A group of vehicle-battery works still stacks its pallets by hand, and the lifting injures people. Its purchasing office invites tenders for a palletizing industrial robot arm with stand and gripper, 300 a year under one framework contract. The control cabinet is bought separately.

The robot picks up a row of batteries, up to 800 mm long and 60 kg, and sets it on a pallet. Cases are 175 to 273 mm wide and 190 to 242 mm high. Pallets of 1,200 × 800 × 144 mm stand on conveyors 600 mm high, all round the robot, and are stacked to 1,900 mm above the floor. Some rows must be leaned by 15° as they are set down. A row must stay held if air or power fails.

The halls are dry, dusty and at 5 to 40 °C. The works' own fitters do the servicing from a shared store, so they want few kinds of drive, and wearing parts in standard sizes. Grippers are exchanged between works, so the tool face follows ISO 9409-1-125-6-M10. The arm must satisfy ISO 10218-1.

| Need | Target or limit |
|---|---|
| Payload, gripper included | 165 kg |
| Swing axis to upright tool, at every layer | 1,500 to 2,100 mm |
| Swing | whole circle |
| 90° swing, full load and reach | 1.6 s at most |
| Repeatability | ±0.5 mm |
| Supply | 200 V three-phase, 5 kW mean; air at 6 bar |
| Floor out of level across the footing | up to 10 mm |
| Footing | within 1,900 × 1,900 mm |
| Heaviest single lift on site | 1,500 kg |
| Price without cabinet | €70,000 |

---

**1. What the stacks ask of the arm**

A gripped row hangs about 650 mm below the tool face, and the tool face 225 mm below the wrist centre. The lowest layer starts at 744 mm and the highest ends at 1,900 mm. With room to lift a row over its neighbours, the wrist works between about 1,620 and 2,800 mm.

The hardest static case is 165 kg at full reach. The hardest dynamic case is the 90° swing with that load.

**2. Six axes in series, on a pedestal**

An arm with parallel rods keeps its tool upright with fewer motors, but cannot lean a row by 15°. I take six rotary axes.

- The shoulder is 285 mm out from the swing axis and 650 mm up. The lower arm is 1,150 mm long. The wrist centre lies 1,225 mm along and 250 mm across from the elbow, so 1,250 mm away.
- Bolted to the floor, this arm would reach only about 1,350 mm out above the top layer: √(2,400² − 2,150²) + 285. The mounting face therefore goes to 1,510 mm, which puts the shoulder at 2,160 mm, near the middle of the wrist's travel.
- The lower arm leans forward 76° at most. At the lowest layer the wrist then reaches 2,350 mm.

**3. A spring for the shoulder**

At full reach, load and arm pull on the shoulder with about 9,600 N m. A counterweight half a metre behind the axis would need over 1,100 kg to take 5,500 of that, so I use springs.

Three nested coils give 47 N/mm and pull on a pin 246 mm behind the axis. Upright, the line of force passes through the axis and gives no torque. At 76° it is 23 kN on about 240 mm, or 5,500 N m. The drive holds the remaining 4,100 N m, which also keeps the mean power down.

**4. Drives, axis by axis**

Two motor sizes cover all six axes, for the shared store: 24 N m for the first three, 9.5 N m for the wrist. Cycloidal reducers suit the repeatability, and their own main bearings carry each joint. Rated torques allow for gearing losses.

| Axis | Needs, N m | Gives, N m |
|---|---|---|
| Swing | 5,900 to turn 90° in 1.6 s, at an estimated 2,400 kg m² | 9,000 peak |
| Shoulder | 4,100 | 4,300 rated |
| Elbow | 2,020 for the load, about 1,600 for the arm | 4,300 rated |
| Roll | 920, tool held level | 990 rated |
| Bend | 920, tool held level | 1,050 rated |
| Twist | about 63, for a load 39 mm off centre | 680 rated |

The 920 N m are gripper and row, 150 kg, centred about 0.63 m from the wrist centre.

**5. Keeping weight out of the wrist**

Three wrist motors of 10 kg each at the wrist would add about 370 N m to the elbow. They stand behind the elbow housing instead, and drive three shafts, one inside another, through the forearm. The price is coupled wrist axes, which the controller must correct.

The lower arm's hub faces lie 125 and 285 mm to the right of the swing axis. That 160 mm crank leaves room for the elbow's reducer, and keeps the forearm in the swing axis's plane.

**6. A whole circle, with stops**

A fixed stop would use up part of the circle. A dog under the turret instead tips over a pin 44.45 mm thick, which lands on the end of its slot 2° past the range either way. On an overrun the pin bends and is renewed. The shoulder meets polyurethane blocks 56 mm high.

The harness rises through the hollow swing reducer, in a sleeve of 88.9 mm bore with rubber grommets. Rubber-lined clips hold it, and it passes each hub close to the axis, so that it bends little. Air and signal lines leave it at the elbow, and go on through a 45 mm conduit round the wrist.

**7. Footing on an uneven floor**

The column is 900 mm square, of 12.7 mm plate, on twelve M24 studs in a 1,120 mm square. The nuts under the foot can go down 15 mm, and there are 5 mm of spare stud above. Eighteen anchors hold the floor plate.

**8. A gripper with two speeds**

Case width changes only with the product, so a self-locking screw moves the back jaw through 95 mm at 12 mm/s. Gripping happens every cycle, so two air cylinders of 63 mm bore swing the front jaw. They press with 1,600 N. Its foam pad, 12 mm thick, evens out the grip along the row. Check valves keep the jaw shut if the air fails.

**9. Making it, at 300 a year**

- **Pedestal:** S235 plates, cut straight and welded. The robot's seat is milled afterwards, since welding pulls it.
- **Base, turret, lower arm, elbow and wrist housings:** sand-cast iron, with 3 mm of machining stock. Patterns pay at this volume; dies would not. The lower arm is a hollow box with 11 mm walls.
- **Forearm and wrist cover:** sand-cast A356, because their weight hangs from the elbow.
- **Spur gears:** 16MnCr5, hobbed, case-hardened and ground, as the swing pinion's teeth run at 13 m/s.
- **Long shafts:** a gear, a drawn tube and a nose, welded, straightened and then ground, so that welding cannot spoil the journals.
- **Gripper:** 6061-T6 plates are only screwed, because welding would soften them. The side frames are welded steel.
- **Bought:** motors, reducers, mitre gears, bearings, seals, cylinders, valves, screw jack and rails.

**10. Assembly and service**

1. Weld the studs to their pads, set the column on them and level it.
2. Bolt down the base; fit swing reducer, wheel, turret and motor.
3. Fit the shoulder reducer, stop blocks, lower arm and shoulder motor.
4. Close the balancer under a press, hang it on its trunnions, and pin its eye with the arm upright.
5. Build the wrist on the bench, shim its mitres, join it to the forearm, and hoist the whole onto the lower arm.
6. Fit harness, gripper and hoses.

Gear rooms have grease plugs. Reamed holes on each axis set its zero. The encoder batteries come out on a cover of their own.

**11. Check against the brief**

- **Payload 165 kg:** not yet shown with the tool hanging: the shoulder's 4,100 of 4,300 N m rests on estimated weights and nominal springs. Both are to be measured before release, and the springs stiffened if they fall short. Held level, the full 165 kg may be centred only 0.61 m from the roll axis (990 / (165 × 9.81)), and not at full reach, where shoulder and elbow would pass their rated torque.
- **Reach:** met; 2,350 mm at the lowest layer, more above. At 1,500 mm the elbow bends 41° at most, of 82.5°.
- **Lean of 15°:** met. The upright tool needs bend angles of about 2° to 63° of the ±125°. Near 1,500 mm on the lowest layer the forearm stands almost upright, so a sideways lean there first needs a large turn of roll. Leaned outward at 2,100 mm there, the wrist needs 2,326 mm (2,100 + 875 × sin 15°) and gets about 2,330 or more, since the row's lower edge touches first and holds its middle up.
- **Whole circle:** met, ±180°.
- **90° swing:** about 1.3 s if the peak torque held up to full speed; the motors give less above 2,000 rpm, so this is to be tested.
- **Supply:** met for voltage and air; the mean power is to be tested.
- **Repeatability, ISO 10218-1:** to be tested.
- **Cases:** met. The pads stand 172 to 267 mm apart; foam and the jaw's swing make up the rest. The jaws are 800 mm long and grip about 42 to 157 mm above the row's foot, within the lowest case.
- **Held row:** three times 60 kg if friction is 0.55; to be tested, as is holding without air or power.
- **Tool face:** met; six M10 on a 125 mm circle, bore 80 H7.
- **Dust, 5 to 40 °C:** there are lip seals and a rod wiper; their tightness, and the motors' heat at 40 °C, are to be tested.
- **Shared store:** two motor sizes and standard bearings and seals, but six reducer sizes; whether that is few enough is a question to the works.
- **Floor out of level:** met; 20 mm of adjustment.
- **Footing:** met; the 1,460 mm floor plate lies turned by 11° and spans 1,712 mm.
- **Heaviest lift:** met by estimate; arm 1,100 kg, column about 940 kg. All together weighs 2,590 kg.
- **Price:** not costed; quotes are still to be got. Plate pedestal, sand castings, two motor sizes and catalogue reducers serve it.

Weak spots: the shoulder has only 5% in hand at full lean. Heavy junctions in the lower arm, elbow housing, balancer can and tilting body may hold small voids, so the first castings are to be examined there.

design.py (build123d, millimetres) builds the pieces and their assembly, and ends with product, the parts list, where each made piece names the folder of its shop programs. Its other words: bodies: what moves as one, the first standing still; joins: how the copies of a body hold; joints: a tree, each at 0 in the pose drawn; stops: copies that meet at the end of a range; loops: pins that close a linkage; couples: gears, screws, belts and cables; followers: pushed along until they touch; springs: their two ends; cables: drawn only; order: each copy with the way it comes from, and how far; show: about six seconds of the product at work; stands: false if it is held, hung or bolted down; mounted: what a wall, door or bench holds; pushed: stays until it is moved on; yearly: how many are made in a year; spec: the ratings, loads, sizes and flows of such a product; drives: what moves each axis; tools: tool points with their payload; tolerances: datums, sizes and fits that matter, by piece. Part 1 of 6:

FILE: design.py
"""Six-axis palletizing robot, 165 kg payload, on its pedestal, with a clamp gripper for rows of batteries."""

import math
from functools import cache
from typing import NamedTuple

from build123d import *


def polar(r, angles, centre=(0, 0)):
    return [(centre[0] + r * math.cos(math.radians(a)), centre[1] + r * math.sin(math.radians(a))) for a in angles]


def ring(r, count, start=0, centre=(0, 0)):
    return polar(r, [start + 360 * k / count for k in range(count)], centre)


def corners(u, v, centre=(0, 0)):
    return [(centre[0] + i * u, centre[1] + j * v) for i in (-1, 1) for j in (-1, 1)]


def clusters(outer, inner, start=0):
    """Three groups of screws, which lie between the crankshafts of a cycloidal reducer."""
    return [p for a in range(start, 360, 120) for p in polar(outer, (a - 16, a, a + 16)) + polar(inner, (a - 12, a + 12))]


# ---------------------------------------------------------------- axes and pose
MOUNT_Z = 1510  # the robot's mounting face above the floor
SHOULDER_X, SHOULDER_Z = 285, 650  # axis 2 from axis 1 and the mounting face
LOWER_ARM_L = 1150
FOREARM_Z, FOREARM_L = 250, 1225  # the wrist centre from axis 3
FLANGE_X = 225  # the tool face from the wrist centre
BASE_HEADING = 180  # where axis 1 has its zero
SWING, LEAN, DIP, BEND, TWIST = 175, -5, 30, 60, -10  # turret heading, lower arm from upright, forearm below level, wrist, flange

# ---------------------------------------------------------------- shop standards
PITCH = {3: 0.5, 4: 0.7, 5: 0.8, 6: 1, 8: 1.25, 10: 1.5, 12: 1.75, 16: 2, 20: 2.5, 24: 3}
TAP_DRILL = {3: 2.5, 4: 3.3, 5: 4.2, 6: 5, 8: 6.8, 10: 8.5, 12: 10.2, 16: 14, 20: 17.5, 24: 21}
CLEAR = {3: 3.4, 4: 4.5, 5: 5.5, 6: 6.6, 8: 9, 10: 11, 12: 13.5, 16: 17.5, 20: 22, 24: 25}
CAP_HEAD = {3: 5.5, 4: 7, 5: 8.5, 6: 10, 8: 13, 10: 16, 12: 18, 16: 24}  # ISO 4762
HEX_KEY = {3: 2.5, 4: 3, 5: 4, 6: 5, 8: 6, 10: 8, 12: 10, 16: 14}
STOCK, DRAFT = 3, 1.5  # machining stock and draft of the sand castings
LEAD = 0.6  # lead-in chamfer
EDGE_BREAK, SPOT_DEPTH = 0.5, 1.5  # of cut edges that a hand meets, and of the spot faces in a cast skin
RIM_BREAK, RIM_TIP = 1, 2  # the chamfer between a milled face and the cast skin, and the depth of the tool's tip beside it
SLIP = 0.05  # a pilot's play, on the diameter
BEARING_FIT, LINER_FIT = 0.01, 0.05  # the interference of a ring, and of a thin bush or cup, with its seat
SEAL_FIT = 0.2  # the same for a shaft seal's rubber coat
FLOAT_PLAY, FLOAT_ROOM = 0.03, 0.6  # round a floating bearing's outer ring, and ahead of it
GANTRY_PLAY = 0.15  # more play for pilots that are milled on the gantry, where no motor has to line up with them
END_PLAY = 0.2  # of a pin in its clevis, or a ring in its seat
REAMING = 0.2  # what a small reamer takes, on the diameter
DOWELS = {6: (16, 10), 8: (24, 13), 16: (60, 30)}  # ISO 2338 by diameter: length, and how deep it is pressed in
DOWEL_PLAY, DOWEL_SLOT = 0.02, 2  # a cover slips over one dowel with a reamed hole, and over the other with a slot that is so much longer than wide
SERRATED = {5: (5.3, 10, 0.6), 6: (6.4, 11, 0.7), 8: (8.4, 15, 0.8)}  # DIN 6798 A; they bite through the paint, and are drawn without their teeth
BACKLASH, PRESSURE = 0.1, math.radians(20)  # taken off each gear's teeth, and their pressure angle
FLANK_GRADE, FLANK_STOCK = 5, 0.12  # ISO 1328, and what the hob leaves on each flank for the grinder

# ---------------------------------------------------------------- pedestal
FLOOR_W, FLOOR_T, FLOOR_TURN = 1460, 25.4, 11  # two halves, to suit the cutting table
ANCHORS = [(x, -690) for x in (-690, -345, 0, 345, 690)] + [(x, y) for x in (-690, 690) for y in (-345, -85)]
PAD_D, PAD_T = 100, 32
STUD_SPAN, STUD_L, STUD_HOLE = 1120, 150, 28  # the holes take up the places of the welded pads
STUDS = [(STUD_SPAN * i / 6, STUD_SPAN * j / 6) for i in (-3, -1, 1, 3) for j in (-3, -1, 1, 3) if 3 in (abs(i), abs(j))]
NUT_H, WASHER_T = 21.5, 4  # ISO 4032 and ISO 7089, M24
# Each stud is screwed down hard on the floor plate, and then welded all round to its pad, so that no thread has play
STUD_WASHER = (25, 60, 8)  # DIN 6340, hardened, under and over the foot plate
FOOT_W, FOOT_T, FOOT_Z = 1210, 38.1, 102
FOOT_WINDOW, TOP_WINDOW = 700, 360
COLUMN_W, WALL_T, WALL_INSET = 900, 12.7, 10
TOP_W, TOP_T, TOP_FACING = 920, 31.75, 1.5  # the robot's seat is milled into it after welding
WALL_Z = FOOT_Z + FOOT_T
WALL_H = MOUNT_Z + TOP_FACING - TOP_T - WALL_Z
SLING_D, SLING_Y, SLING_DROP = 60, 300, 97  # lifting holes in the side walls

# ---------------------------------------------------------------- base and tray
BASE_W, BASE_L, BASE_FOOT, BASE_H = 735, 800, 40, 150
BASE_SKIN, BASE_RIM, BASE_TOP, DRUM_WALL = 18, 24, 30, 16
DRUM_R = (222, 200)  # at the foot and at the top
BASE_BOLTS = corners(265, 355) + corners(325, 295)
BASE_DOWELS = [(335, 365), (-335, -365)]  # locate the robot on its pedestal
BASE_RIBS, BASE_RIB_TOP = [((48, -48), 435, 28), ((0, 90), 310, 20)], 144  # angles, reach and thickness; the long ones run out between the bolts
BASE_TERMINAL_Z, BASE_TERMINAL_DEPTH = 20, 2.5  # for the plant's bonding lead, on a bare milled flat in the middle of the foot's rear edge
BOLT_PAD_Z = BASE_FOOT + 1
BOX_W, BOX_Y, BOX_Z, BOX_WALL, BOX_BACK = 360, 285, 93, 16, 185  # connector box
BOX_PLATE = (352, 100, 6.35)
BOX_SCREWS = [(x, z) for x in (-165, -55, 55, 165) for z in (-43, 43)]
UNIONS, SIGNAL_AT = [(-2, -18), (-2, 18)], (29, 0)  # two air unions and the signal socket, far enough apart for a spanner
BULKHEAD_D, BULKHEAD_HEX, UNION_NUT_H = 20, (24, 8), 5  # M20 x 1 on the unions and M20 x 1.5 on the socket; across flats and height
AIR_TUBE, UNION_Z, UNION_THREAD, UNION_COLLAR, UNION_GRIP = 10, (-28, 15), 21, 17, 20  # the union's ends, and how deep each tube goes in
SIGNAL_SHELL, SIGNAL_THREAD = (23, 26), 9  # M23, and its height
EARTH_AT, BASE_EARTH_AT = (-80, 28), (-116, 108)  # on the back of the plate, and on the back wall of the box
BASE_CLIP, BASE_CLIP_H = (0, 95), 30  # under the drum's roof; it keeps the twist of axis 1 from the sockets
BOARD_W, BOARD_H, BOARD_T, BOARD_AT, BOARD_GAP = 72, 56, 1.6, (97, 0), 10  # encoder battery board
BOARD_HOLES, BOARD_CORNER, BOARD_PLUG = corners(31, 23), 2, (0, 22)
BOARD_CELLS = [(-1, 8.5), (1, -9.5)]  # the side of each holder's plus pole, and its y
BOARD_PEGS = [(k * 23.25, y - k * 6) for _, y in BOARD_CELLS for k in (-1, 1)]
HATCH, HATCH_WINDOW, HATCH_BOLTS = (100, 68, 3.04), (80, 60), [(-45, 0), (45, 0)]  # the board comes out on its cover
TRAY_Z, TRAY_H, TRAY_T = 85, 195, 1.9
TRAY_R = (345, 418, 495)  # opening, foot and lip
TRAY_BEND, TRAY_WINDOW, TRAY_WINDOW_X = 8, (314, 442, 20), -8  # width, reach, corners and middle of the window for the plugs and their cables
TRAY_SCREW_ANGLES, TRAY_SCREW_UP = range(150, 391, 60), 24  # anchors for cable ties, and how far up the wall they are
POSTS, POST_D = ring(380, 4, 65), 22
SLEEVE_D, SLEEVE_BORE, SLEEVE_Z, SLEEVE_COLLAR = 100, 88.9, (120, 382), (112, 4)  # the harness's way through axis 1
GROMMET = (80, 98, 4, 12)  # bore, flange, its thickness, and the length in the sleeve
CLIP_D, CLIP_W, CLIP_BAND, CLIP_TAB, CLIP_HOLE_X = 50, 15, 2.8, 2, 35.5  # the harness clips, with their rubber
# The stop of axis 1: a dog under the turret tips a pin over, which lands on the end of a slot 2 degrees past the range either way
# On an overrun the pin bends there, with 11 kN m, and is renewed. The loaded arm brings 4.4 kJ at full reach and speed, and its motor 0.9: that
# bends the pin 28 degrees, and the dog holds it to 42. The dog then pushes with 145 kN, and the housing's screws and dowels take 275 of their 580.
STOP_PIN_D, STOP_PIN_Z, STOP_PIN_X, STOP_TILT = 44.45, (-24, 209), -276, 19  # its ends, from its pivot
STOP_PIVOT, STOP_PIVOT_Z, STOP_PIVOT_FIT = (20, 120), 54, 0.03  # it is pressed into the base
STOP_BOSS, STOP_BOSS_X, STOP_WELL = (140, 184, 100), -258, (56, 90, 21)  # across, along, and the top or the floor
STOP_HOUSING, STOP_HOUSING_BOLTS, STOP_HOUSING_DOWELS = (176, 88.9, 25.4), corners(69, 28), ring(71, 2)
DOG_R, DOG_T, DOG_BOLTS, DOG_DOWELS, DOG_SINK = 280, 50.8, (-88, -56, 56, 88), (-16, 16), 17  # the pin passes under the sunk heads
DOG_SIDE = [(108, 303), (108, 268), (33, 268), (22, 212)]  # y, z


class Socket(NamedTuple):
    """A MIL-DTL-5015 box-mounting receptacle, and its place on the connector plate."""

    shell: int
    flange: float
    pitch: float
    d: float
    screw: int
    at: tuple

    @property
    def screws(self):
        return corners(self.pitch / 2, self.pitch / 2, self.at)


SOCKETS, SOCKET_FLANGE = {"Power": Socket(40, 69.9, 55.6, 63.5, 4, (-122, 0)), "Encoder": Socket(28, 50.8, 39.7, 44.5, 3, (-47, 0))}, 4


# ---------------------------------------------------------------- bought drives
class Motor(NamedTuple):
    """An AC servo motor with brake and absolute encoder; z = 0 is its flange face and the shaft points to +z."""

    flange: float
    corner: float  # the flange across its corners
    flange_t: float
    pilot: float
    bolt_circle: float
    bolt: int
    body: float
    body_l: float
    cap: float
    length: float
    shaft: float
    shaft_l: float
    key: tuple  # width, height over the shaft, length

    @property
    def bolts(self):
        return ring(self.bolt_circle / 2, 4, 45)

    @property
    def plugs(self):
        """The mouths of the power and encoder plugs, which stand on the +x side."""
        return (self.body / 2 + 36, 0, 28 - self.body_l), (self.cap / 2 + 30, 0, 20 - self.length)


LARGE = Motor(220, 268, 20, 200, 235, 12, 190, 215, 120, 280, 35, 79, (10, 3, 50))
SMALL = Motor(130, 165, 14, 110, 145, 8, 118, 172, 84, 216, 24, 58, (8, 3, 45))
SHAFT_COLLAR_Z, END_WASHER = 5, (44, 6)  # a pinion is clamped between the collar of its motor's shaft and a washer on the end


class Reducer(NamedTuple):
    """A cycloidal reducer with its own main bearings and lip seal; z = 0 is the face that it is bolted on, and its output looks to +z."""

    flange: float
    flange_z: tuple
    body: float
    back: float
    front: float
    output: float
    output_z: float
    case_bolts: list
    case_bolt: int
    output_bolts: list
    output_bolt: int
    pilot: tuple  # on the output: diameter and height, which is negative for a recess
    way: float  # the bore right through
    sleeve: float  # the input's outside
    sleeve_z: tuple
    socket: tuple  # in the input: bore, depth, the keyway's width and reach
    spigot: tuple  # on the input: diameter, height, bolt places, thread
    ratio: int


SWING_WHEEL_BORE, SWING_WHEEL_BOLTS = 120, ring(73, 6)
WHEEL_BORE, WHEEL_BOLTS = 44, ring(32, 6)
# The sizes of all six are those of catalogue units of these torques
SWING_RV = Reducer(470, (0, 45), 400, -9, 115, 370, 140, polar(218, (-152, -132, -48, -28, 28, 52, 78, 102, 128, 152)), 16, ring(160, 12), 16, (140, 7), 104, 170, (-34, 110), (), (SWING_WHEEL_BORE, 6, SWING_WHEEL_BOLTS, 8), 50)
SHOULDER_RV = Reducer(370, (0, 35), 320, -9, 92, 280, 110, ring(172, 16, 11.25), 12, clusters(120, 88), 16, (), 0, 60, (-25, 90), (35, 66, 10, 20.8), (), 201)
ELBOW_RV = Reducer(325, (0, 30), 280, -9, 82, 245, 100, ring(151, 12, 15), 12, clusters(104, 74, 30), 16, (), 0, 60, (-40, 80), (35, 61, 10, 20.8), (), 201)
ROLL_RV = Reducer(238, (0, 18), 196, -55, 30, 170, 37, ring(109, 12, 15), 8, polar(72, (-120, -90, -60, -30, 30, 60, 90, 120)), 10, (96, -7.5), 34, 66, (-60, 20), (45, 45, 10, 24.8), (), 109)
BEND_RV = Reducer(230, (-18, 0), 190, -35, 24, 160, 30, ring(106, 12, 15), 8, ring(56, 12, 15), 10, (60, 6), 32, 80, (-44, 10), (), (WHEEL_BORE, 4, WHEEL_BOLTS, 6), 59)
TWIST_RV = Reducer(212, (0, 16), 176, -18, 33, 140, 37, ring(97, 12, 15), 8, ring(52, 12, 15), 8, (50, -5), 0, 40, (-42, 20), (20, 34, 6, 12.8), (), 41)
SWING_GRIP = 114  # under the heads of the screws that pass through the swing reducer's carrier
GREASE_WAY = 8  # through the carriers of axes 2 and 3, from the plug in the lower arm's hub

# ---------------------------------------------------------------- turret: x forward, y to the left, z up from the mounting face
TURRET_SEAT_Z = BASE_H + SWING_RV.output_z
DISC_R, DISC_Z = 342, (302, 318)
DISC_SPOT_Z = 325  # under the heads of the case screws
GEAR_ROOF_Z, ARCH = 358, [(-105, 380), (105, 380), (105, 420), (-14, 486), (14, 560), (-105, 560)]  # the cable arch
CHEEK_Y, RING_R = (0, 30), 255
STOP_R, STOP_ANGLES = 232, range(-15, 151, 15)  # holes for the movable stops
CUP_R, CUP_Y, SHOULDER_MOTOR_Y, SHOULDER_RV_Y = 141, 70, 25, -15
CUP_TAPS = (157, (-25, 63, 72, 96, 103, 114))  # radius and angles
TRUNNION = (-313, SHOULDER_Z)
TRUNNION_BOSS_R, TRUNNION_BORE, TRUNNION_D, TRUNNION_SPAN = 82, 60, 50, 215
TRUNNION_CAP, TRUNNION_BOLTS = (125, 12, 80, 28), ring(51, 4, 45)
BALANCER_Y = -170
BRACKET_Y = (2 * BALANCER_Y - CHEEK_Y[1], 2 * BALANCER_Y)
CHEEK_OUTLINE = [(263, 310), (263, 500), (200, 737), (-190, 700), (-280, 722), (-313, 650), (-372, 595), (-250, 477), (-235, 310)]
CHEEK_RIBS = [((-186, -160), (322, 690), 25), ((-182, 100), (672, 697), 20), ((-128, -108), (335, 690), 25)]  # x, z, height
# A box on the arm's side of the cheek, and a gusset across both sides, lead the shoulder's moments down into the disc
SADDLE_OUTLINE, SADDLE_Y, SADDLE_R = [(104, 318), (262, 312), (262, 410), (330, 418), (374, 444), (330, 560), (104, 560)], -80, 203
SADDLE_POCKET = [(132, 300), (236, 300), (236, 423), (180, 443), (132, 476)]
GUSSET_X, GUSSET_OUTLINE = (234, 264), [(-205, 312), (165, 312), (165, 332), (68, 492), (-12, 492), (-12, 440), (-80, 440), (-205, 332)]  # y, z
# The small buffer on the arm's horn meets a lug once the rear stop block has given a degree; the balancer pin's nut passes over the lug's strut
STOP_LUG, STOP_LUG_Y, STOP_STRUT = [(9, 534), (-11, 497), (84, 444), (46, 513)], -107, [(20, 508), (8, 491), (110, 434), (110, 470)]
BRACKET_OUTLINE = [(-5, 300), (-90, 470), (-255, 760), (-440, 690), (-200, 450), (-200, 300)]
SWING_MODULE, SWING_TEETH = 3, (22, 88)
SWING_MOTOR_AT, SWING_MOTOR_Z = (0, SWING_MODULE * sum(SWING_TEETH) / 2), 400
SWING_WHEEL_Z, SWING_WHEEL_T, SWING_WHEEL_WEB = TURRET_SEAT_Z - SWING_RV.sleeve_z[0], 26, 12
RIDGE_Y, RIDGE_ROOT = 290, (124, CHEEK_Y[1] + 14)  # the end of the swing motor's seat, and its corner at the cheek
LIFT_BOLTS, LIFT_T = [(-88, 358), (22, 358)], 38.1
LIFT_OUTLINE = [(-140, 334), (40, 334), (40, 424), (75, 424), (75, 470), (-160, 470), (-160, 424), (-140, 424)]
LIFT_TAPS = [(-125, LIFT_T / 2), (40, LIFT_T / 2)]
HOLDING_HOLES = [(-150, 265), (150, 265), (150, -265), (20, -300)]  # hold the casting on the mill
TURRET_CLIP, TURRET_CLIP_TURN, TURRET_CLIP_H = (87, -276), 202.5, 30  # the harness's clip and its standoffs
TURRET_CLIP_FEET = ring(CLIP_HOLE_X, 2, TURRET_CLIP_TURN, TURRET_CLIP)
TURRET_PLUGS, TURRET_PLUG_Z = [(-10, -160), (-142, 80)], 364  # inlet and outlet of the swing gears' grease
OUTLET_R = 125  # the grease of axes 2 and 3 goes in through the carrier, and out beside the motor
# At an axis's zero a pin of 8 drops through two reamed holes. Radius and angle of each pair
SWING_ZERO, SHOULDER_ZERO, ELBOW_ZERO = (275, -60), (240, 82.5), (190, 277.5)
# The stops of axis 2: a dog that is cast on the lower arm runs close behind the ring, between two cast lugs, each faced with a block of hard
# polyurethane. At 230 of lever, the drive's peak and the arm's weight press a block with 69 kN, or 20 MPa. Squeezed to half its length, 6.5 degrees
# past the range, it has taken 3 kJ of the loaded arm's 3.4, and the brake 1
SHOULDER_RANGE, STOP_GAP = (-60, 76), 0.25
ARM_DOG_ANGLES, ARM_DOG_R, ARM_DOG_Y = (52, 116), (186, 260), (-4, -100)  # its front and rear faces; the hub's core forms its inner one
STOP_BLOCK, STOP_BLOCK_PLATE, STOP_BLOCK_AT, STOP_BLOCK_BOLTS = (60, 60, 56), 6, (230, -34), [(-17, 0), (17, 0)]  # at: radius and y
RING_LUG, RING_LUG_R, RING_LUG_Y = [(150, STOP_BLOCK[2]), (263, STOP_BLOCK[2]), (222, 122), (172, 174), (110, 110)], 198, -64  # along the dog's face, and away from it
LIFT_EYE, FAR_EYE_LUG = (-319, 757), [(-368, 690), (-270, 690), (-284, 793), (-354, 793)]

# ---------------------------------------------------------------- lower arm: z along it from axis 2
# station, front edge, rear edge, inner face, outer face; the waist clears the balancer for 3 degrees past the range, of which the rear stop needs 2.5
ARM_ROWS = [(60, 182, -178, -72, -228), (160, 172, -142, -72, -229), (250, 163, -111, -72, -233), (340, 152, -109, -76, -242), (580, 132, -124, -136, -290), (800, 126, -134, -194, -330), (890, 132, -148, -197, -334), (1000, 146, -154, -197, -334), (1100, 156, -156, -197, -334)]
ARM_CHAMFERS, ARM_CORNER, ARM_WALL = (20, 52), 14, 11  # inner and outer edges
SHOULDER_HUB = (200, -66, -236, 160)  # radius, inner face, outer face, recess radius
ELBOW_HUB = (176, -232, -341, 128)
HUB_WEB, HUB_PILOT, HUB_RELIEF = 37, 5, 38
HUB_BOSSES, HUB_BOSS_R = (6, -16), 27  # the seat of each hub's grease plug, from the face under the screws; the elbow's stands on a boss
ARM_WINDOWS = [("+Y", 724, 57, 57), ("-Y", 919, 57, 57), ("-Y", 520, 64, 130)]  # side, station, width, length
ARM_POCKET = ((-12, 868), (96, 110), -201)  # place, size and floor of the recess under the elbow
ARM_BOSS = ((90, 952), 21, -338)  # place, radius and top
ZERO_PADS = [([(-45, 205), (125, 205), (90, 365), (-8, 365)], -67), ([(-20, 940), (48, 940), (48, 976), (-20, 976)], -188)]  # outline and top
PAD_TAPS = corners(22, 8, (52, 322)) + corners(8, 7, (84, 280))  # for the fittings on the shoulder's pad
PIN_X, LUG_R, LUG_GAP, LUG_SPAN, PIN_D = -246, 42, 54, 110, 30  # the balancer's clevis
PIN_PLAY = 0.025  # the pin slides in by hand, and its nut clamps the bearing's inner ring between the spacers
GUARD_Z, GUARD_W, GUARD_H, GUARD_T, GUARD_Y = (640, 860), 96, 28, 1.52, -389
GUARD_FEET = [(660, 90), (830, 60)]  # station and height of each pair of standoffs
GUARD_X = 32
TRIM_T, TRIM_GRIP = 1.5, 8  # rubber trim on both ends of the guard
ARM_EARTH = (-229, (55, 240))  # level and place of the earth lug
ARM_CLIPS = [((-20, 240), -230, 60), ((-20, 972), -331, 30)]  # the harness's clips: place, level and height of the standoffs
BUFFER_LUG, ARM_BUFFER = [(-124, 116), (-124, 177), (-218, 166), (-218, 146)], (-218, -96, 156)

# ---------------------------------------------------------------- balancer: z along the rod from the trunnions
CAN_R, CAN_WALL, CAN_Z, CAN_EDGE, CAN_MOUTH = 147, 11, (-248, 268), 24, 250
CAN_BOSS, CAN_TAIL = (46, 167), 60  # trunnion boss radius and reach; bore of the rear wall
HEAD_BOLTS, HEAD_Z, HEAD_FLANGE, HEAD_HUB = ring(136, 8, 22.5), 306, 16, 80
TAIL_BOLTS, TAIL_CAP = ring(48, 4, 45), (120, 8, 66, 18)  # long screws in these holes jack the piston forward, to hang or unhang the eye
ROD_D, ROD_BORE, ROD_START, ROD_THREAD = 50, 31.75, -180, (48, 2, 48)
EYE_THREAD, EYE_RELIEF, EYE_NECK, NIPPLE_TURN = (33, 1.5, 34), (30.6, 3.15), 48, 45  # the eye's stud, M33 x 1.5, screws into the rod
PISTON_D, PISTON_HUB, PISTON_T, PISTON_Z, SPRING_STEP = 246, 72, 13, (-226, -207), 5
GUIDE_D, GUIDE_Z = 25, (-252, 68)
EYE_Z, EYE_R, EYE_T = SHOULDER_X + PIN_X - TRUNNION[0], 42, 38.1
# Outside, wire and active coils; the middle one is wound left-handed, and each stands on a step of its own at both ends.
# The three give 47 N a mm: 11 kN with the arm upright and 23 kN at full lean, or 2,600 N m about axis 2 at 30 degrees and 5,500 at 76.
# With 165 kg on a level forearm that leaves the drive 4,100 N m at the most. The wire works between 380 and 770 MPa.
# They go solid only at 83 degrees, beyond the stop block's stroke.
SPRINGS = {"Outer": (247, 21, 7.5), "Middle": (196, 17, 9.9), "Inner": (154, 14, 12.5)}
SPRING_PRELOAD = 240
SPRING_SEAT_Z = CAN_Z[1] - 6  # of the outer spring

# ---------------------------------------------------------------- elbow housing and forearm: x along the forearm from axis 3
ELBOW_RING_R, ELBOW_RING_Y, ELBOW_STOP_R = 205, (-175, -150), 188
ELBOW_STOP_ANGLES = [*range(105, 256, 15), 300]
ELBOW_MOTOR_Y, ELBOW_RV_Y = -125, -185
ELBOW_WEB = [(125, -162), (332, 95), (332, 235), (228, 268), (40, 200), (0, 0)]
BARREL_X, BARREL_R, GEAR_ROOM = (225, 335), (148, 132), (130, 290)  # the room's radius and floor
PLATE_T = 19.05
MOTOR_FACE_X = BARREL_X[0] - PLATE_T
PLATE_BOLTS, PLATE_PLUGS = polar(139, (22, 50, 130, 158, 255, 285)), polar(112, (27, 153))
PLATE_DOWELS = polar(139, (36, 270))  # set the centres of the three gear pairs
BARREL_BOSSES, BARREL_BOSS_Y = corners(20, 54, (288, FOREARM_Z)), 143  # tapped for the integrator's fittings
DRIVE_MODULE, DRIVE_TEETH, DRIVE_FACE = 2, (40, 45), 16
DRIVE_CENTRES = DRIVE_MODULE * sum(DRIVE_TEETH) / 2
MOTOR_ANGLES = {"Roll": 90, "Bend": -35, "Twist": -145}  # round the forearm's line, from the left
DRIVE_X = {"Roll": 266, "Bend": 247, "Twist": 228}  # the rear face of each gear pair
FOREARM_X, FOREARM_FLANGE, FOREARM_PILOT, FOREARM_WALL = (BARREL_X[1], 950), (119, 24), 170, 9
FOREARM_BOLTS = ring(107, 12, 15)
FOREARM_LINE = [(95, 359), (93, 505), (85, 535), (82, 785), (119, 858), (120, 950)]  # radius, x
BAR_W, BAR_X, BAR_Y, BAR_Z = 25.4, (250, 800), 12, 418
BAR_BOLTS = [(268, BAR_Z), (308, BAR_Z)]
GLAND_PLATE, GLAND_Z, GLAND_D = (64, 90, 4.76), 57, 40  # the gland's height over the bar's underside
SHIELD = (170, 96, 1.52)
SHIELD_AT, SHIELD_BOLTS = (222, 158), [(-60, 25), (60, 25)]
AIR_PORT = (272, 122)
HOSE_LOOP, TIES, TIE = [(330, 20, 462), (452, 62, 436), (553, 82, 352), (663, 86, 304), (730, 72, 335), (722, 59, 410), (728, 34, 454)], (1, 4, 5), (22.4, 25.2, 7.6)  # the hoses' slack beside the bar, and the points that are tied
ELBOW_DRAFT = 1.1
ELBOW_CLIP, ELBOW_CLIP_H = (152, sum(ELBOW_RING_Y) / 2), 30  # the harness's clip, along the web's upper edge
FOREARM_PAD, FOREARM_PAD_HOLES = ((882, 916), 123, 33), [(899, -20), (899, 20), (906, 0)]  # its ends, its face and half its height
FOREARM_BLOCK, FOREARM_BLOCK_X, FOREARM_BLOCK_HOLES = (94, 36, 110), 415, [(385, 0), (445, 0)]  # narrow, so that the flange's screws pass

# ---------------------------------------------------------------- wrist: x along the forearm from the wrist centre
NECK_X, NECK_FLANGE, NECK_R, NECK_ROOM = FOREARM_X[1] + ROLL_RV.output_z - FOREARM_L, (98, 20), 53, 45
NECK_END = 12  # the neck's core ends so far short of the cross shafts, which leaves a wall of 9
# The neck ring is pressed down to the floor of the roll reducer's recess, which so takes the thrust of the bend mitre
NECK_RING_D, NECK_RING_X = ROLL_RV.pilot[0] + 0.05, (ROLL_RV.pilot[1], 9)  # from the joint face
CROSS_MODULE, CROSS_TEETH = 2.5, (44, 92)
CROSS_X = -CROSS_MODULE * sum(CROSS_TEETH) / 2
CHEEK_R, EAR_R, WRIST_Y = 138, 74, (-164, -112, -58)  # cover face, floor of the ear, inner face
BEND_RV_Y, WHEEL_ROOM, PINION_ROOM = -80, 120, 60
BEND_WHEEL_Y, TWIST_WHEEL_Y, WHEEL_T, WHEEL_WEB = BEND_RV_Y + BEND_RV.sleeve_z[0], -160, 16, 8
COVER_BOLTS = ring(129, 6, 30) + polar(67, (120, 240), (CROSS_X, 0))
COVER_PLUGS = [(CROSS_X - 38, 0)]  # the outlet; the inlet is in the middle of the dome
COVER_DOWELS, LID_DOWELS, DOWEL_ROOM = [(129, 0), (CROSS_X - 67, 0)], [(-35, 68), (95, -67)], 7  # both covers carry bearings
NECK_PLUG, LID_PLUGS = (CROSS_X, -10), [(60, -38), (60, 38)]  # for the grease of the mitre gears
COVER_T, EAR_T, DOME = 16, 12, (104, 94, 30)  # the dome's foot, top and height
DOME_BOSS = (19, DOME[2] + 2)  # round the grease inlet: radius and top
COVER_SPOTS = (13, 18)  # the spot faces under the screws and under the plugs
TILT_X, TILT_Y, TILT_W = (-86, 145), (BEND_RV_Y + BEND_RV.output_z, 62), 162
TILT_FLOOR_Y, TILT_ROOM, TILT_PILOT = -35, 68, BEND_RV.pilot[0]
NOSE_R, NOSE_X = 106, (143, FLANGE_X - 18 - TWIST_RV.output_z)
LID_T, LID_BOLTS = 12.7, [(-58, -52), (-58, 52), (118, -67), (118, 67)]
LID_OUTLINE = [(-80, -42), (-48, -77), (130, -77), (130, 77), (-48, 77), (-80, 42)]
TOOL_D, TOOL_T, TOOL_BORE, TOOL_SINK = 160, 18, 80, 9  # ISO 9409-1-125-6-M10, with its bore of 80 H7
TOOL_BOLTS, TOOL_DOWEL = ring(62.5, 6), polar(62.5, [30])
RING_SEATS = (6, 8)  # the depths that take the centring ring, in the gripper and in the flange


class Mitre(NamedTuple):
    """A ground Zerol mitre gear, whose thrust always points away from its apex, the origin."""

    module: float
    teeth: int
    face: float
    bore: float
    hub: float
    front: float
    back: float


BEND_MITRE = Mitre(2.5, 32, 12, 30, 48, 34, 58.5)
TWIST_MITRE = Mitre(2, 24, 10, 15, 26, 18.5, 32.9)
HAND_MITRE = Mitre(2.5, 24, 10, 20, 36, 25, 47)
BALL = {"6806": (30, 42, 7), "6901": (12, 24, 6), "6902": (15, 28, 7), "6904": (20, 37, 9), "6905": (25, 42, 9), "6906": (30, 47, 9), "6907": (35, 55, 10), "6908": (40, 62, 12), "6910": (50, 72, 12), "BS2 2206": (30, 62, 25)}
MITRE_SHIM = (30.1, 36, 0.5)  # behind each bend mitre; it is peeled to set the mounting distance
# A lip seal on each of the three shafts shuts the elbow's gear room; a second on the bend shaft, and the lip of the needle bearing
# in its nose, shut the mitre room. All run on hardened and ground journals
SHAFT_SEALS, SEAL_GAP = {"Roll": (50, 65, 8), "Bend": (30, 40, 7), "Twist": (20, 30, 7)}, 1
NEEDLE = {"HK1512": (15, 21, 12), "HK1514": (15, 21, 14), "HK5024": (50, 58, 24)}
THRUST_BEARING = (15, 28, 3.9)  # behind each twist mitre, where its shim sets the mesh, and between the cross shafts' pinions
BEND_END = TWIST_MITRE.back + THRUST_BEARING[2] + 0.1  # where both bend shafts end, from the apex
KEYS = {15: (5, 5, 12, 3), 20: (6, 6, 18, 3.5), 30: (6, 4, 18, 2.5), 45: (10, 6, 32, 4)}  # DIN 6885 by shaft: width, height, length, depth of the seat
APEX_X = FOREARM_L + CROSS_X
# Each wrist shaft is a gear, a length of tube and a turned nose. A fixture sets its length while it is welded, in a groove at each
# joint; then it is straightened, and its seams and journals are ground between centres. Outside, bore, rear joint, front joint
SHAFTS = {"Roll": (47.625, 38.1, 335, 860), "Bend": (28.575, 23.812, 320, 965), "Twist": (19.05, 15.875, 290, 930)}
SHAFT_PILOT, WELD_GROOVE = 20, 1.5
SEAL_X = {"Roll": GEAR_ROOM[1] + BALL["6910"][2] + SEAL_GAP, "Bend": DRIVE_X["Roll"] + BALL["6806"][2] + SEAL_GAP, "Twist": DRIVE_X["Bend"]}  # their open sides
SEAL_END = {name: x + SHAFT_SEALS[name][2] for name, x in SEAL_X.items()}
# Two plates hold the roll shaft's bearing in its seat. The bend shaft's rear bearing floats, since the forearm grows 0.24 more than the shaft
RETAINER, RETAINER_X, RETAINER_BOLTS = (30, 62, 3.04), 48, [(53, -20), (53, 20)]
CROSS_BEARING_Y, TWIST_BEARING_X = (-64, -104), (76, 112)

# ---------------------------------------------------------------- gripper: z up from the tool face, y along the jaws, x toward the back jaw
SPINE_T, SPINE_X, SPINE_Y, SPINE_END = 15.88, (-215, 134), (192, 237), (-172, 100)
# Each side frame is welded from steel, bored, and screwed under the spine, where it is set parallel by its rail. The grip
# bends a rib's welds with 57 MPa; the aluminium plates have no welds.
BEAM_W, BEAM_L, BEAM_Y = 50.8, 352, 212
BEAM_BAR, BEAM_CAP_T, BEAM_BOLTS = (BEAM_W, BEAM_W, 7.938, 9.5), 9.53, [(x, y) for x in (-155, -35, 85) for y in (-11, 11)]
BEAM_Z = -SPINE_T - BEAM_W
RAIL_Y, RAIL_Z, RAIL_D = 320, -340, 25
RIB_T, RIB_X, RIB_BENDS = 12.7, 29, (-150, -290)
BLOCK_W, BLOCK_L = 50.8, 80
BACK_X, BACK_T, BACK_Z, JAW_L = 104, 12.7, (-630, -305), 800
DECK_T, DECK_Z, EAR_X = 15.88, -392, -136
DECK_BOLTS, EAR_BOLTS = (-320, -160, 0, 160, 320), (-20, 20)
PAD_BAR, PAD_Z, RUBBER_T = (50.8, 101.6, 6.35, 7), -560, 6
PAD_BOLTS = [(y, PAD_Z) for y in DECK_BOLTS]
BUFFER = (88, 63)
WIDTH_TRAVEL = 95  # from cases 175 wide to cases 273 wide; the jaw's own swing takes up the last few
JACK_X, JACK_Z, JACK_BOLTS, JACK_LEAD = 121, -215, corners(42, 42), 5
HANGER_T, HANGER_GLAND, GLAND_WALL, HANGER_BOLTS = 25.4, (112, -62), 12.7, range(-72, 69, 35)
NUT_X, NUT_BOLTS, STALK_T, STALK_BOLTS = -54, ring(26, 4, 45), 31.75, (-28, 0, 28)
HOOD_X, HOOD_T, HOOD_Y, HOOD_LEGS, HOOD_ANGLE = (-118, 104), 1.52, 180, (30, 150, 130), 28
HOOD_BOLTS = [(x, y * (HOOD_Y - 20)) for x in (-97, 83) for y in (-1, 1)]
RAM_Y, RAM_W, RAM_PIN, CHEEK_T, LEVER_T, ROD_END_W = 127, 90.6, 20, 12.7, 9.53, 21
RAM_PIVOT, JAW_PIVOT, JAW_EYE, JAW_PIN = (-184, -175), (-168, -412), (-226, -466), 16  # x, z
RAM_BOLTS, PIN_WASHER_T, THIN_NUT_H = (-196, -144), 2.5, 8
JAW_X, JAW_Z, JAW_BAR, JAW_SWING = -137, -522, (31.75, 63.5, 3.175, 6.35), 70  # the shut bar's inner face and middle; it stands open
FOAM_T = 12  # the jaw's pad gives 3 under the grip and its bar 0.06, so the end cases of a row are held like the others
TUBE_PLUG = (3, 12)  # the head and the skirt
JAW_SQUEEZE = 6  # how far the jaw can swing past shut, so that it bears on the cases and not on the cylinders' ends
VALVE_AT, VALVE_BOLTS = (-178, 0), [(0, -45), (0, 45)]
CLAMP_BOLTS = (-14, 14)
FLOW_CONTROL, FLOW_CONTROL_AT = (16, 48, 6), (11, 222, -145)  # in the sheet clamps' tubes, between the ribs: diameter, length and tube
SENSORS, SENSOR_BOLTS = [(y, -476) for y in (-230, 40, 230)], [(0, -30), (0, 30)]


# ================================================================ ways of drawing
UP = (Align.CENTER, Align.CENTER, Align.MIN)
WAYS = {"+X": (1, 0, 0), "-X": (-1, 0, 0), "+Y": (0, 1, 0), "-Y": (0, -1, 0), "+Z": (0, 0, 1), "-Z": (0, 0, -1)}
CENTRE = ((0, 0),)


def spot(way, level, point=(0, 0)):
    """A place whose z looks along way, at that level; point gives the two other coordinates in the order x, y, z."""
    origin = list(point)
    origin.insert("XYZ".index(way[1]), level)
    return Plane(tuple(origin), (0, 1, 0) if way[1] == "X" else (1, 0, 0), WAYS[way]).location


def at(way, level, points=CENTRE):
    return [spot(way, level, p) for p in points]


def moved(points, by):
    return [(u + by[0], v + by[1]) for u, v in points]


def outline(points, radius=0, plane=Plane.XY):
    """A polygon; radius rounds all its corners, or is a list with one radius a corner."""
    radii = radius if isinstance(radius, (list, tuple)) else [radius] * len(points)
    if sum(a[0] * b[1] - a[1] * b[0] for a, b in zip(points, [*points[1:], points[0]])) < 0:
        points, radii = points[::-1], radii[::-1]
    with BuildSketch(plane) as sketch:
        Polygon(*points, align=None)
        for point, r in zip(points, radii):
            if r:
                fillet(sketch.vertices().sort_by_distance((*point, 0))[0], r)
    return sketch.sketch


def half_section(points, radius=0):
    """(radius, z) points of a round piece."""
    return outline(points, radius, Plane.XZ)


def round_body(way, points, centre=(0, 0), radius=0):
    """A body of revolution about an axis through centre; points are (radius, coordinate along that axis)."""
    with BuildPart() as body:
        revolve(half_section(points, radius), Axis.Z)
    return spot("+" + way, 0, centre) * body.part


def steps(start, outside, inside=()):
    """The half section of a turned piece: (diameter, z where it ends) outside and inside, from z = start, with every edge chamfered."""

    def line(rows):
        ends = [start, *(z for _, z in rows)]
        return [(d / 2, z) for (d, _), a, b in zip(rows, ends, ends[1:]) for z in (a, b)]

    sharp = line(outside) + line(inside or [(0, outside[-1][1])])[::-1]
    points = []
    for a, b, c in zip([sharp[-1], *sharp], sharp, [*sharp[1:], sharp[0]]):
        before, after = math.dist(a, b), math.dist(b, c)
        if b[0] and (b[0] - a[0]) * (c[1] - b[1]) > (b[1] - a[1]) * (c[0] - b[0]):
            legs = [(p, far) for p, far in ((a, before), (c, after)) if far > 0.8]  # a very low shoulder becomes a cone
            size = min([LEAD, *(0.45 * far for _, far in legs)])
            points += [(b[0] + (p[0] - b[0]) * size / far, b[1] + (p[1] - b[1]) * size / far) for p, far in legs] or [b]
        else:
            points.append(b)
    return half_section(points)


def strip(points, thickness, inside, plane=Plane.XY):
    """The section of a bent sheet: points run along one face, the metal lies to their left, and inside lists the bends' radii."""
    ways = [(Vector(b) - Vector(a)).normalized() for a, b in zip(points, points[1:])]
    lefts = [Vector(-w.Y, w.X) for w in ways]
    other = [tuple(Vector(p) + (a + b) * (thickness / (1 + a.dot(b))))[:2] for p, a, b in zip(points, [lefts[0], *lefts], [*lefts, lefts[-1]])]
    bends = list(zip((a.cross(b).Z > 0 for a, b in zip(ways, ways[1:])), inside))
    radii = [0, *(r + thickness * left for left, r in bends), 0, 0, *(r + thickness * (not left) for left, r in bends[::-1]), 0]
    return outline([*points, *other[::-1]], radii, plane)


def slab(way, start, end):
    """All that lies between two levels along an axis."""
    return spot("+" + way, start) * Solid.make_box(2000, 2000, end - start, Plane((-1000, -1000, 0)))


def side(y):
    """The plane for outlines in (x, z); it looks to -y."""
    return Plane.XZ.offset(-y)


class Holes(NamedTuple):
    """Holes that are drilled from the face at level, which looks along way. kind: through, open (through, with both mouths countersunk), ream, dowel (reamed blind), tap (blind) or tap through; d is a thread's size."""

    what: str
    way: str
    level: float
    points: list
    d: float
    depth: float
    kind: str = "through"
    pitch: float = 0  # if it is a fine one


class Seat(NamedTuple):
    """A round face or bore that is milled down to level from the side way. A fit has a finished wall and a lead-in at its mouth, depth over the level."""

    what: str
    way: str
    level: float
    points: list
    d: float
    depth: float
    fit: bool = False


class Flat(NamedTuple):
    """A face that is milled right across; with a corner radius, a closed pocket."""

    what: str
    way: str
    level: float
    point: tuple
    size: tuple
    depth: float
    radius: float = 0


class Slot(NamedTuple):
    """A slot of width d that is milled from the face at level; its length lies at angle."""

    what: str
    way: str
    level: float
    points: list
    d: float
    depth: float
    length: float
    angle: float


class Rim(NamedTuple):
    """The edge of a milled face at level, which is chamfered: round a boss of diameter d, or else straight from the point to end, with the metal on its right."""

    what: str
    way: str
    level: float
    points: list
    d: float = 0
    end: tuple = ()


class Spigot(NamedTuple):
    """A joint face at level, round a pilot of diameter d."""

    what: str
    way: str
    level: float
    points: list
    d: float
    depth: float
    outside: float


class Back(NamedTuple):
    """The back of a flange, which a side cutter faces in to diameter d, from the side way; it goes span degrees to each hand."""

    what: str
    way: str
    level: float
    points: list
    d: float
    depth: float
    cutter: float
    span: float = 180


def rims(what, way, level, line):
    return [Rim(what, way, level, [start], end=end) for start, end in zip(line, line[1:])]


def beside_rim(rim):
    """The ends of the chamfer's deepest line, seen from the start of a straight rim."""
    run = (places(rim)[0].inverse() * spot(rim.way, rim.level, rim.end)).position
    left = Vector(-run.Y, run.X).normalized() * (RIM_TIP - RIM_BREAK)
    return left, left + run


def cutter(feature):
    """The room that one feature takes out, about its own z."""
    with BuildPart() as room:
        if isinstance(feature, Spigot):
            r, h = feature.d / 2, feature.depth
            revolve(half_section([(r, 0), (feature.outside / 2, 0), (feature.outside / 2, h + 9), (r - LEAD, h + 9), (r - LEAD, h), (r, h - LEAD)]), Axis.Z)
        elif isinstance(feature, Back):
            with BuildSketch():
                if feature.span < 180:
                    SlotArc(CenterArc((0, 0), (feature.d + feature.cutter) / 2, -feature.span, 2 * feature.span), feature.cutter)
                else:
                    Circle(feature.d / 2 + feature.cutter)
                    Circle(feature.d / 2, mode=Mode.SUBTRACT)
            extrude(amount=feature.depth, dir=(0, 0, -1))
        elif isinstance(feature, Flat):
            Box(*feature.size, feature.depth, align=UP)
            if feature.radius:
                fillet(room.edges().filter_by(Axis.Z), feature.radius)
        elif isinstance(feature, Slot):
            with BuildSketch():
                SlotOverall(feature.length, feature.d, rotation=feature.angle)
            extrude(amount=-feature.depth)
        elif isinstance(feature, Rim) and feature.d:
            r = feature.d / 2 + RIM_TIP - RIM_BREAK
            revolve(half_section([(r, -RIM_TIP), (r + 2 * RIM_TIP, RIM_TIP), (r - 2 * RIM_TIP, RIM_TIP)]), Axis.Z)
        elif isinstance(feature, Rim):
            start, end = beside_rim(feature)
            with BuildSketch(Plane.XY.offset(RIM_TIP)):
                SlotCenterPoint((start + end) / 2, end, 4 * RIM_TIP)
            extrude(amount=0.1 - 2 * RIM_TIP, taper=45)
        elif isinstance(feature, Seat):
            r, h = feature.d / 2, feature.depth
            wall = [(r, h - LEAD), (r + LEAD, h), (r + LEAD, h + 1), (0, h + 1)] if feature.fit else [(r, h), (0, h)]
            revolve(half_section([(0, 0), (r, 0), *wall]), Axis.Z)
        elif feature.kind in ("tap", "dowel"):
            drill, more = (TAP_DRILL[feature.d], 3 * PITCH[feature.d]) if feature.kind == "tap" else (round(feature.d - REAMING, 1), 0.6)
            r, core, end = feature.d / 2, drill / 2, feature.depth + more
            revolve(half_section([(0, 0), (r, 0), (r, -feature.depth), (core, -feature.depth), (core, -end), (0, -end - 0.6 * core)]), Axis.Z)
        elif feature.kind == "open":
            r, h = feature.d / 2, feature.depth
            revolve(half_section([(0, 1), (r + RIM_BREAK + 1, 1), (r, -RIM_BREAK), (r, RIM_BREAK - h), (r + RIM_BREAK + 1, -h - 1), (0, -h - 1)]), Axis.Z)
        else:
            Cylinder(feature.d / 2, feature.depth, align=(Align.CENTER, Align.CENTER, Align.MAX))
    return room.part


def places(feature):
    return at(feature.way, feature.level, [feature.point] if isinstance(feature, Flat) else feature.points)


def machine(features, frame=Location()):
    """Takes the features out of the part that is being built, in their order; slanted ones are given in a frame of their own."""
    for feature in features:
        room = cutter(feature)
        with Locations(*(frame * place for place in places(feature))):
            add(room, mode=Mode.SUBTRACT)


def ports(what, way, level, points, depth):
    """Holes for grease plugs, M10 x 1."""
    return Holes(what, way, level, points, 10, depth, "tap through", 1)


def datum(axis, level, point):
    """A hole for the pin of a wrist axis's zeroing gauge"""
    return Holes(f"zeroing of axis {axis}", "+Z", level, [point], 6, 8, "dowel")


def dowel_seats(way, level, hole, slot, d, depth, kind):
    """A cover's reamed hole, which places it, and its slot, which points at the hole and only keeps it from turning."""
    line = (spot(way, level, slot).inverse() * spot(way, level, hole)).position
    width, angle = d + DOWEL_PLAY, math.degrees(math.atan2(line.Y, line.X))
    return [Holes("first dowel", way, level, [hole], width, depth, kind), Slot("slot for the second dowel", way, level, [slot], width, depth, width + DOWEL_SLOT, angle)]

def keyseat(shaft, z):
    """The pocket for a parallel key whose middle is at z, on the +y side."""
    width, height, length, depth = KEYS[shaft]
    with BuildPart() as pocket:
        with BuildSketch(Plane((0, shaft / 2 - depth, z), (0, 0, 1), (0, 1, 0))):
            SlotOverall(length, width)
        extrude(amount=height)
    return pocket.part


def keyway(width, top):
    """A hub's keyway on the +y side, which reaches top from the axis."""
    with BuildSketch() as slot:
        Rectangle(width + SLIP, top, align=(Align.CENTER, Align.MIN))
    return slot.sketch


def key_top(shaft):
    _, height, _, depth = KEYS[shaft]
    return shaft / 2 - depth + height + 0.3


def tooth_gap(module, teeth):
    """The gap between two involute teeth of 20 degrees, about the +x axis of the gear."""
    pitch = module * teeth / 2
    base = pitch * math.cos(PRESSURE)

    def involute(r):
        angle = math.acos(min(base / r, 1))
        return math.tan(angle) - angle

    def flank(r, hand):
        half = math.pi / (2 * teeth) + BACKLASH / (2 * pitch) + involute(r) - involute(pitch)
        return r * math.cos(half), hand * r * math.sin(half)

    def root(angle, hand):
        """A point of the fillet that the hob's round tip leaves."""
        nose, deep, a = 0.2 * module, 1.05 * module, math.radians(angle)
        middle = math.pi * module / 4 + BACKLASH / 2 - (deep * math.sin(PRESSURE) + nose) / math.cos(PRESSURE)
        x, y = pitch - deep - nose * math.sin(a), deep / math.tan(a) + nose * math.cos(a)
        return polar(math.hypot(x, y), [hand * math.degrees(math.atan2(y, x) - (deep / math.tan(a) - middle) / pitch)])[0]

    with BuildSketch() as gap:
        with BuildLine():
            for hand in (1, -1):
                ThreePointArc(root(90, hand), root(50, hand), root(25, hand))
                ThreePointArc(root(25, hand), flank(pitch + 0.2 * module, hand), flank(pitch + 1.15 * module, hand))
            Line(root(90, -1), root(90, 1))
            Line(flank(pitch + 1.15 * module, -1), flank(pitch + 1.15 * module, 1))
        make_face()
    return gap.sketch


def tooth_gaps(module, teeth, z):
    """All gaps of a spur gear at height z; a tooth stands on the +x axis."""
    gap = tooth_gap(module, teeth)
    with BuildSketch(Plane.XY.offset(z)) as gaps:
        with PolarLocations(0, teeth, 180 / teeth):
            add(gap)
    return gaps.sketch


def tip(module, teeth):
    return module * (teeth + 2)


def smooth(rows, count):
    """Rows at even stations, on curves through the given ones that never overshoot them."""
    rates = [[(v - u) / (b[0] - a[0]) for u, v in zip(a, b)] for a, b in zip(rows, rows[1:])]
    slopes = [rates[0], *([2 * p * q / (p + q) if p * q > 0 else 0 for p, q in zip(a, b)] for a, b in zip(rates, rates[1:])), rates[-1]]
    out = []
    for i in range(count):
        z = rows[0][0] + (rows[-1][0] - rows[0][0]) * i / (count - 1)
        k = max(j for j in range(len(rows) - 1) if rows[j][0] <= z)
        h = rows[k + 1][0] - rows[k][0]
        t = (z - rows[k][0]) / h
        out.append([(1 + 2 * t) * (1 - t) ** 2 * a + t * (1 - t) ** 2 * h * p + t * t * (3 - 2 * t) * b + t * t * (t - 1) * h * q for a, b, p, q in zip(rows[k], rows[k + 1], slopes[k], slopes[k + 1])])
    return out


# ================================================================ castings: each is a skin, less its cores, and then machined
def base_skin():
    with BuildPart() as skin:
        with BuildSketch(Plane.XY.offset(-STOCK)):
            RectangleRounded(BASE_W, BASE_L, 16)
        extrude(amount=BASE_FOOT + STOCK, taper=DRAFT)
        fillet(skin.edges().group_by(Axis.Z)[-1], 3)
        add(round_body("Z", [(0, BASE_FOOT - 1), (DRUM_R[0] + 8, BASE_FOOT - 1), (DRUM_R[0], BASE_FOOT + 8), (DRUM_R[1], BASE_H + STOCK), (0, BASE_H + STOCK)]))
        with BuildSketch(Plane.XY.offset(BASE_FOOT - 1)):
            with Locations((0, BOX_Y / 2 + 30)):
                RectangleRounded(BOX_W, BOX_Y - 40, 6)
        extrude(amount=BASE_H + STOCK - BASE_FOOT + 1, taper=DRAFT)  # connector box
        for angles, reach, thick in BASE_RIBS:
            for angle in angles:
                slope = Rot(0, 0, angle) * outline([(-reach, BASE_FOOT - 1), (reach, BASE_FOOT - 1), (DRUM_R[1] - 6, BASE_RIB_TOP), (6 - DRUM_R[1], BASE_RIB_TOP)], 0, Plane.XZ)
                section = Rot(0, 0, angle) * outline([(-thick / 2, BASE_FOOT - 1), (thick / 2, BASE_FOOT - 1), (thick / 2 - 3, BASE_RIB_TOP), (3 - thick / 2, BASE_RIB_TOP)], 0, Plane.YZ)
                with BuildPart():
                    extrude(slope, amount=thick, both=True)
                    extrude(section, amount=reach, both=True, mode=Mode.INTERSECT)
        extrude(Pos(0, 0, BASE_FOOT - 1) * rectangle(*STOP_BOSS[:2], 12, (STOP_BOSS_X, 0)), amount=STOP_BOSS[2] + STOCK - BASE_FOOT + 1, taper=DRAFT)  # boss of the stop pin
        with BuildSketch(Plane.XY.offset(BASE_FOOT - 1)):
            with Locations(*BASE_BOLTS):
                Circle(24)
        extrude(amount=BOLT_PAD_Z + STOCK - BASE_FOOT + 1, taper=10)
        extrude(Pos(0, 0, STOP_BOSS[2] + STOCK + 1) * rectangle(*STOP_WELL[:2], 16, (STOP_PIN_X, 0)), amount=STOP_WELL[2] - STOP_BOSS[2] - STOCK - 1, taper=2, mode=Mode.SUBTRACT)
    return skin.part


def base_core():
    """Hollows the foot and the drum from below, and forms the mouth of the connector box."""
    roof, under = BASE_H - BASE_TOP, BASE_FOOT - BASE_SKIN
    with BuildPart() as core:
        with BuildSketch(Plane.XY.offset(-STOCK)):
            RectangleRounded(BASE_W - 2 * BASE_RIM, BASE_L - 2 * BASE_RIM, 10)
        extrude(amount=-50, taper=3)
        with BuildSketch(Plane.XY.offset(-STOCK)) as pockets:
            RectangleRounded(BASE_W - 2 * BASE_RIM - 8, BASE_L - 2 * BASE_RIM - 8, 10)
            with Locations(*corners(BASE_W / 2, BASE_L / 2)):
                Circle(150, mode=Mode.SUBTRACT)  # solid under the bolts
            Circle(DRUM_R[0] + 4, mode=Mode.SUBTRACT)
            Rectangle(BASE_W, STOP_WELL[1] + 2 * DRUM_WALL, align=(Align.MAX, Align.CENTER), mode=Mode.SUBTRACT)  # and under the stop pin
            for angle in (0, 48, 90, -48):
                Rectangle(2 * BASE_L, DRUM_WALL, rotation=angle, mode=Mode.SUBTRACT)  # ribs
            fillet(pockets.vertices().filter_by(lambda v: math.hypot(v.X, v.Y) < DRUM_R[0] + 5), 8)
        extrude(amount=under + STOCK)
        add(round_body("Z", [(0, -STOCK - 1), (DRUM_R[0] - DRUM_WALL, -STOCK - 1), (DRUM_R[0] - DRUM_WALL, BASE_FOOT), (DRUM_R[1] - DRUM_WALL + 4, roof), (SLEEVE_D / 2 - STOCK, roof), (SLEEVE_D / 2 - STOCK, BASE_H + STOCK), (SLEEVE_D / 2 - STOCK - 3, BASE_H + 40), (0, BASE_H + 40)], radius=[0, 0, 0, 8, 0, 0, 0, 0]))
        with BuildSketch(side(BOX_Y + 1)):
            with Locations((0, BOX_Z)):
                RectangleRounded(BOX_W - 3 * BOX_WALL, BOX_PLATE[1] - 30, 8)
        extrude(amount=BOX_Y + 1 - BOX_BACK)
        with BuildSketch(side(DRUM_R[1])):
            with Locations((0, BOX_Z - 8)):
                RectangleRounded(200, 50, 8)
        extrude(amount=70)
        with BuildSketch(Plane.XY.offset(BASE_FOOT)):
            with Locations((0, BOX_Y + 20)):
                Rectangle(BOX_W + 20, 40)
        extrude(amount=BASE_H - BASE_FOOT + 10)
    return core.part


BASE_PILOT = (SWING_RV.pilot[0], SWING_RV.pilot[1] + SLEEVE_COLLAR[1] + 0.2)  # the sleeve's collar lies under the reducer's pilot
TERMINAL = ("+X", BASE_W / 2 - BASE_TERMINAL_DEPTH, [(0, BASE_TERMINAL_Z)])
BASE_SEATS = [
    Flat("underside", "-Z", 0, (0, 0), (BASE_W + 2, BASE_L + 2), STOCK + 1),
    Seat("face for the swing reducer", "+Z", BASE_H, CENTRE, 2 * DRUM_R[1] + 6, STOCK + 1),
    Flat("roof of the connector box", "+Z", BASE_H, (0, BOX_Y - 115), (BOX_W + 4, 250), STOCK + 1),
    Seat("pilot for the swing reducer", "+Z", BASE_H - BASE_PILOT[1], CENTRE, BASE_PILOT[0] + GANTRY_PLAY, BASE_PILOT[1], True),
    Seat("bore for the cable sleeve", "+Z", BASE_H - BASE_TOP - 1, CENTRE, SLEEVE_D, BASE_TOP - BASE_PILOT[1] + 1, True),
    Seat("bolt pads", "+Z", BOLT_PAD_Z, BASE_BOLTS, 50, STOCK + 1),
    Flat("seat of the stop housing", "+Z", STOP_BOSS[2], (STOP_PIN_X - 6, 0), (STOP_HOUSING[1] + 16, STOP_BOSS[1] + 12), 20, 10),
    Flat("face under the bonding terminal", "+Z", BASE_TERMINAL_Z - 12, (TERMINAL[1] + 12, 0), (24, 44), BASE_FOOT, 10),
]
ROOF_X, STOP_SEAT_Y = (width / 2 - (top - BASE_FOOT + 1) * math.tan(math.radians(DRAFT)) for width, top in ((BOX_W, BASE_H), STOP_BOSS[1:]))
BASE_RIMS = [
    *rims("roof of the connector box", "+Z", BASE_H, [(-ROOF_X, 110), (-ROOF_X, BOX_Y), (ROOF_X, BOX_Y), (ROOF_X, 110)]),
    *(rim for hand in (1, -1) for rim in rims("seat of the stop housing", "+Z", STOP_BOSS[2], [(STOP_BOSS_X - STOP_BOSS[0] / 2, hand * STOP_SEAT_Y), (STOP_PIN_X + STOP_HOUSING[1] / 2 - 6, hand * STOP_SEAT_Y)][::hand])),
]
BASE_HOLES = [
    Holes("tray posts", "+Z", BASE_FOOT, POSTS, 8, BASE_FOOT, "tap through"),
    Holes("foot bolts", "+Z", BOLT_PAD_Z, BASE_BOLTS, CLEAR[20], BOLT_PAD_Z),
    Holes("swing reducer", "+Z", BASE_H, SWING_RV.output_bolts, 16, BASE_TOP + 1, "tap through"),
    Holes("connector plate", "+Y", BOX_Y, moved(BOX_SCREWS, (0, BOX_Z)), 5, 12, "tap"),
    Holes("dowels", "+Z", BASE_FOOT, BASE_DOWELS, 16, BASE_FOOT, "ream"),
    Holes("zeroing of axis 1", "+Z", BASE_H, polar(SWING_ZERO[0], [SWING_ZERO[1] + BASE_HEADING]), 8, 14, "dowel"),
    Holes("stop housing", "+Z", STOP_BOSS[2], [(STOP_PIN_X + v, u) for u, v in STOP_HOUSING_BOLTS], 16, 38, "tap"),
    Holes("dowels of the stop housing", "+Z", STOP_BOSS[2], [(STOP_PIN_X + v, u) for u, v in STOP_HOUSING_DOWELS], 16, STOP_BOSS[2], "ream"),
    Holes("pivot of the stop pin", "-X", STOP_BOSS_X - STOP_BOSS[0] / 2, [(0, STOP_PIVOT_Z)], STOP_PIVOT[0] - STOP_PIVOT_FIT, STOP_PIVOT[1] + 8, "ream"),
    Holes("harness clip", "-Z", BASE_H - BASE_TOP, ring(CLIP_HOLE_X, 2, 0, BASE_CLIP), 6, 12, "tap"),
    Holes("earth lug", "+Y", BOX_BACK, [BASE_EARTH_AT], 5, 10, "tap"),
    Holes("bonding terminal", *TERMINAL, 8, 18, "tap"),
]


def make_base():
    with BuildPart() as base:
        add(base_skin())
        add(base_core(), mode=Mode.SUBTRACT)
        machine(BASE_SEATS + BASE_RIMS + BASE_HOLES)
    return base.part


SHOULDER = (SHOULDER_X, SHOULDER_Z)
TURRET_PARTING = sum(CHEEK_Y) / 2


def bracket_prism():
    """The far bracket's outline, drawn from its outer face to the parting with draft; the core between the two brackets is the rest of it."""
    with BuildPart() as prism:
        with BuildSketch(side(TURRET_PARTING)):
            add(outline(BRACKET_OUTLINE, [8, 200, 80, 70, 120, 8]))
            with Locations(TRUNNION):
                Circle(TRUNNION_BOSS_R - 3)
        extrude(amount=TURRET_PARTING - BRACKET_Y[0], taper=1.1)
        with BuildSketch(side(TURRET_PARTING)):  # lug of the third lifting eye
            add(outline(FAR_EYE_LUG, [8, 8, 24, 24]))
        extrude(amount=TURRET_PARTING - BRACKET_Y[0], taper=1.1)
    return prism.part


# Where the dog's faces meet the blocks, and the way round from there to each lug
RING_STOPS = [(ARM_DOG_ANGLES[0] - SHOULDER_RANGE[1] - STOP_GAP, -1), (ARM_DOG_ANGLES[1] - SHOULDER_RANGE[0] + STOP_GAP, 1)]
LUG_DRAFT = 1.2
STOP_FRAMES = [spot("-Y", TURRET_PARTING, SHOULDER) * Rot(0, 0, angle) * Pos(STOP_BLOCK_AT[0], hand * STOP_BLOCK[2]) * Rot(hand * (90 - LUG_DRAFT), 0, 0) * Pos(0, hand * (TURRET_PARTING - STOP_BLOCK_AT[1])) for angle, hand in RING_STOPS]  # on the faces as they are cast
STOP_TAPS = [Holes("stop block", "+Z", 0, STOP_BLOCK_BOLTS, 6, 16, "tap")]
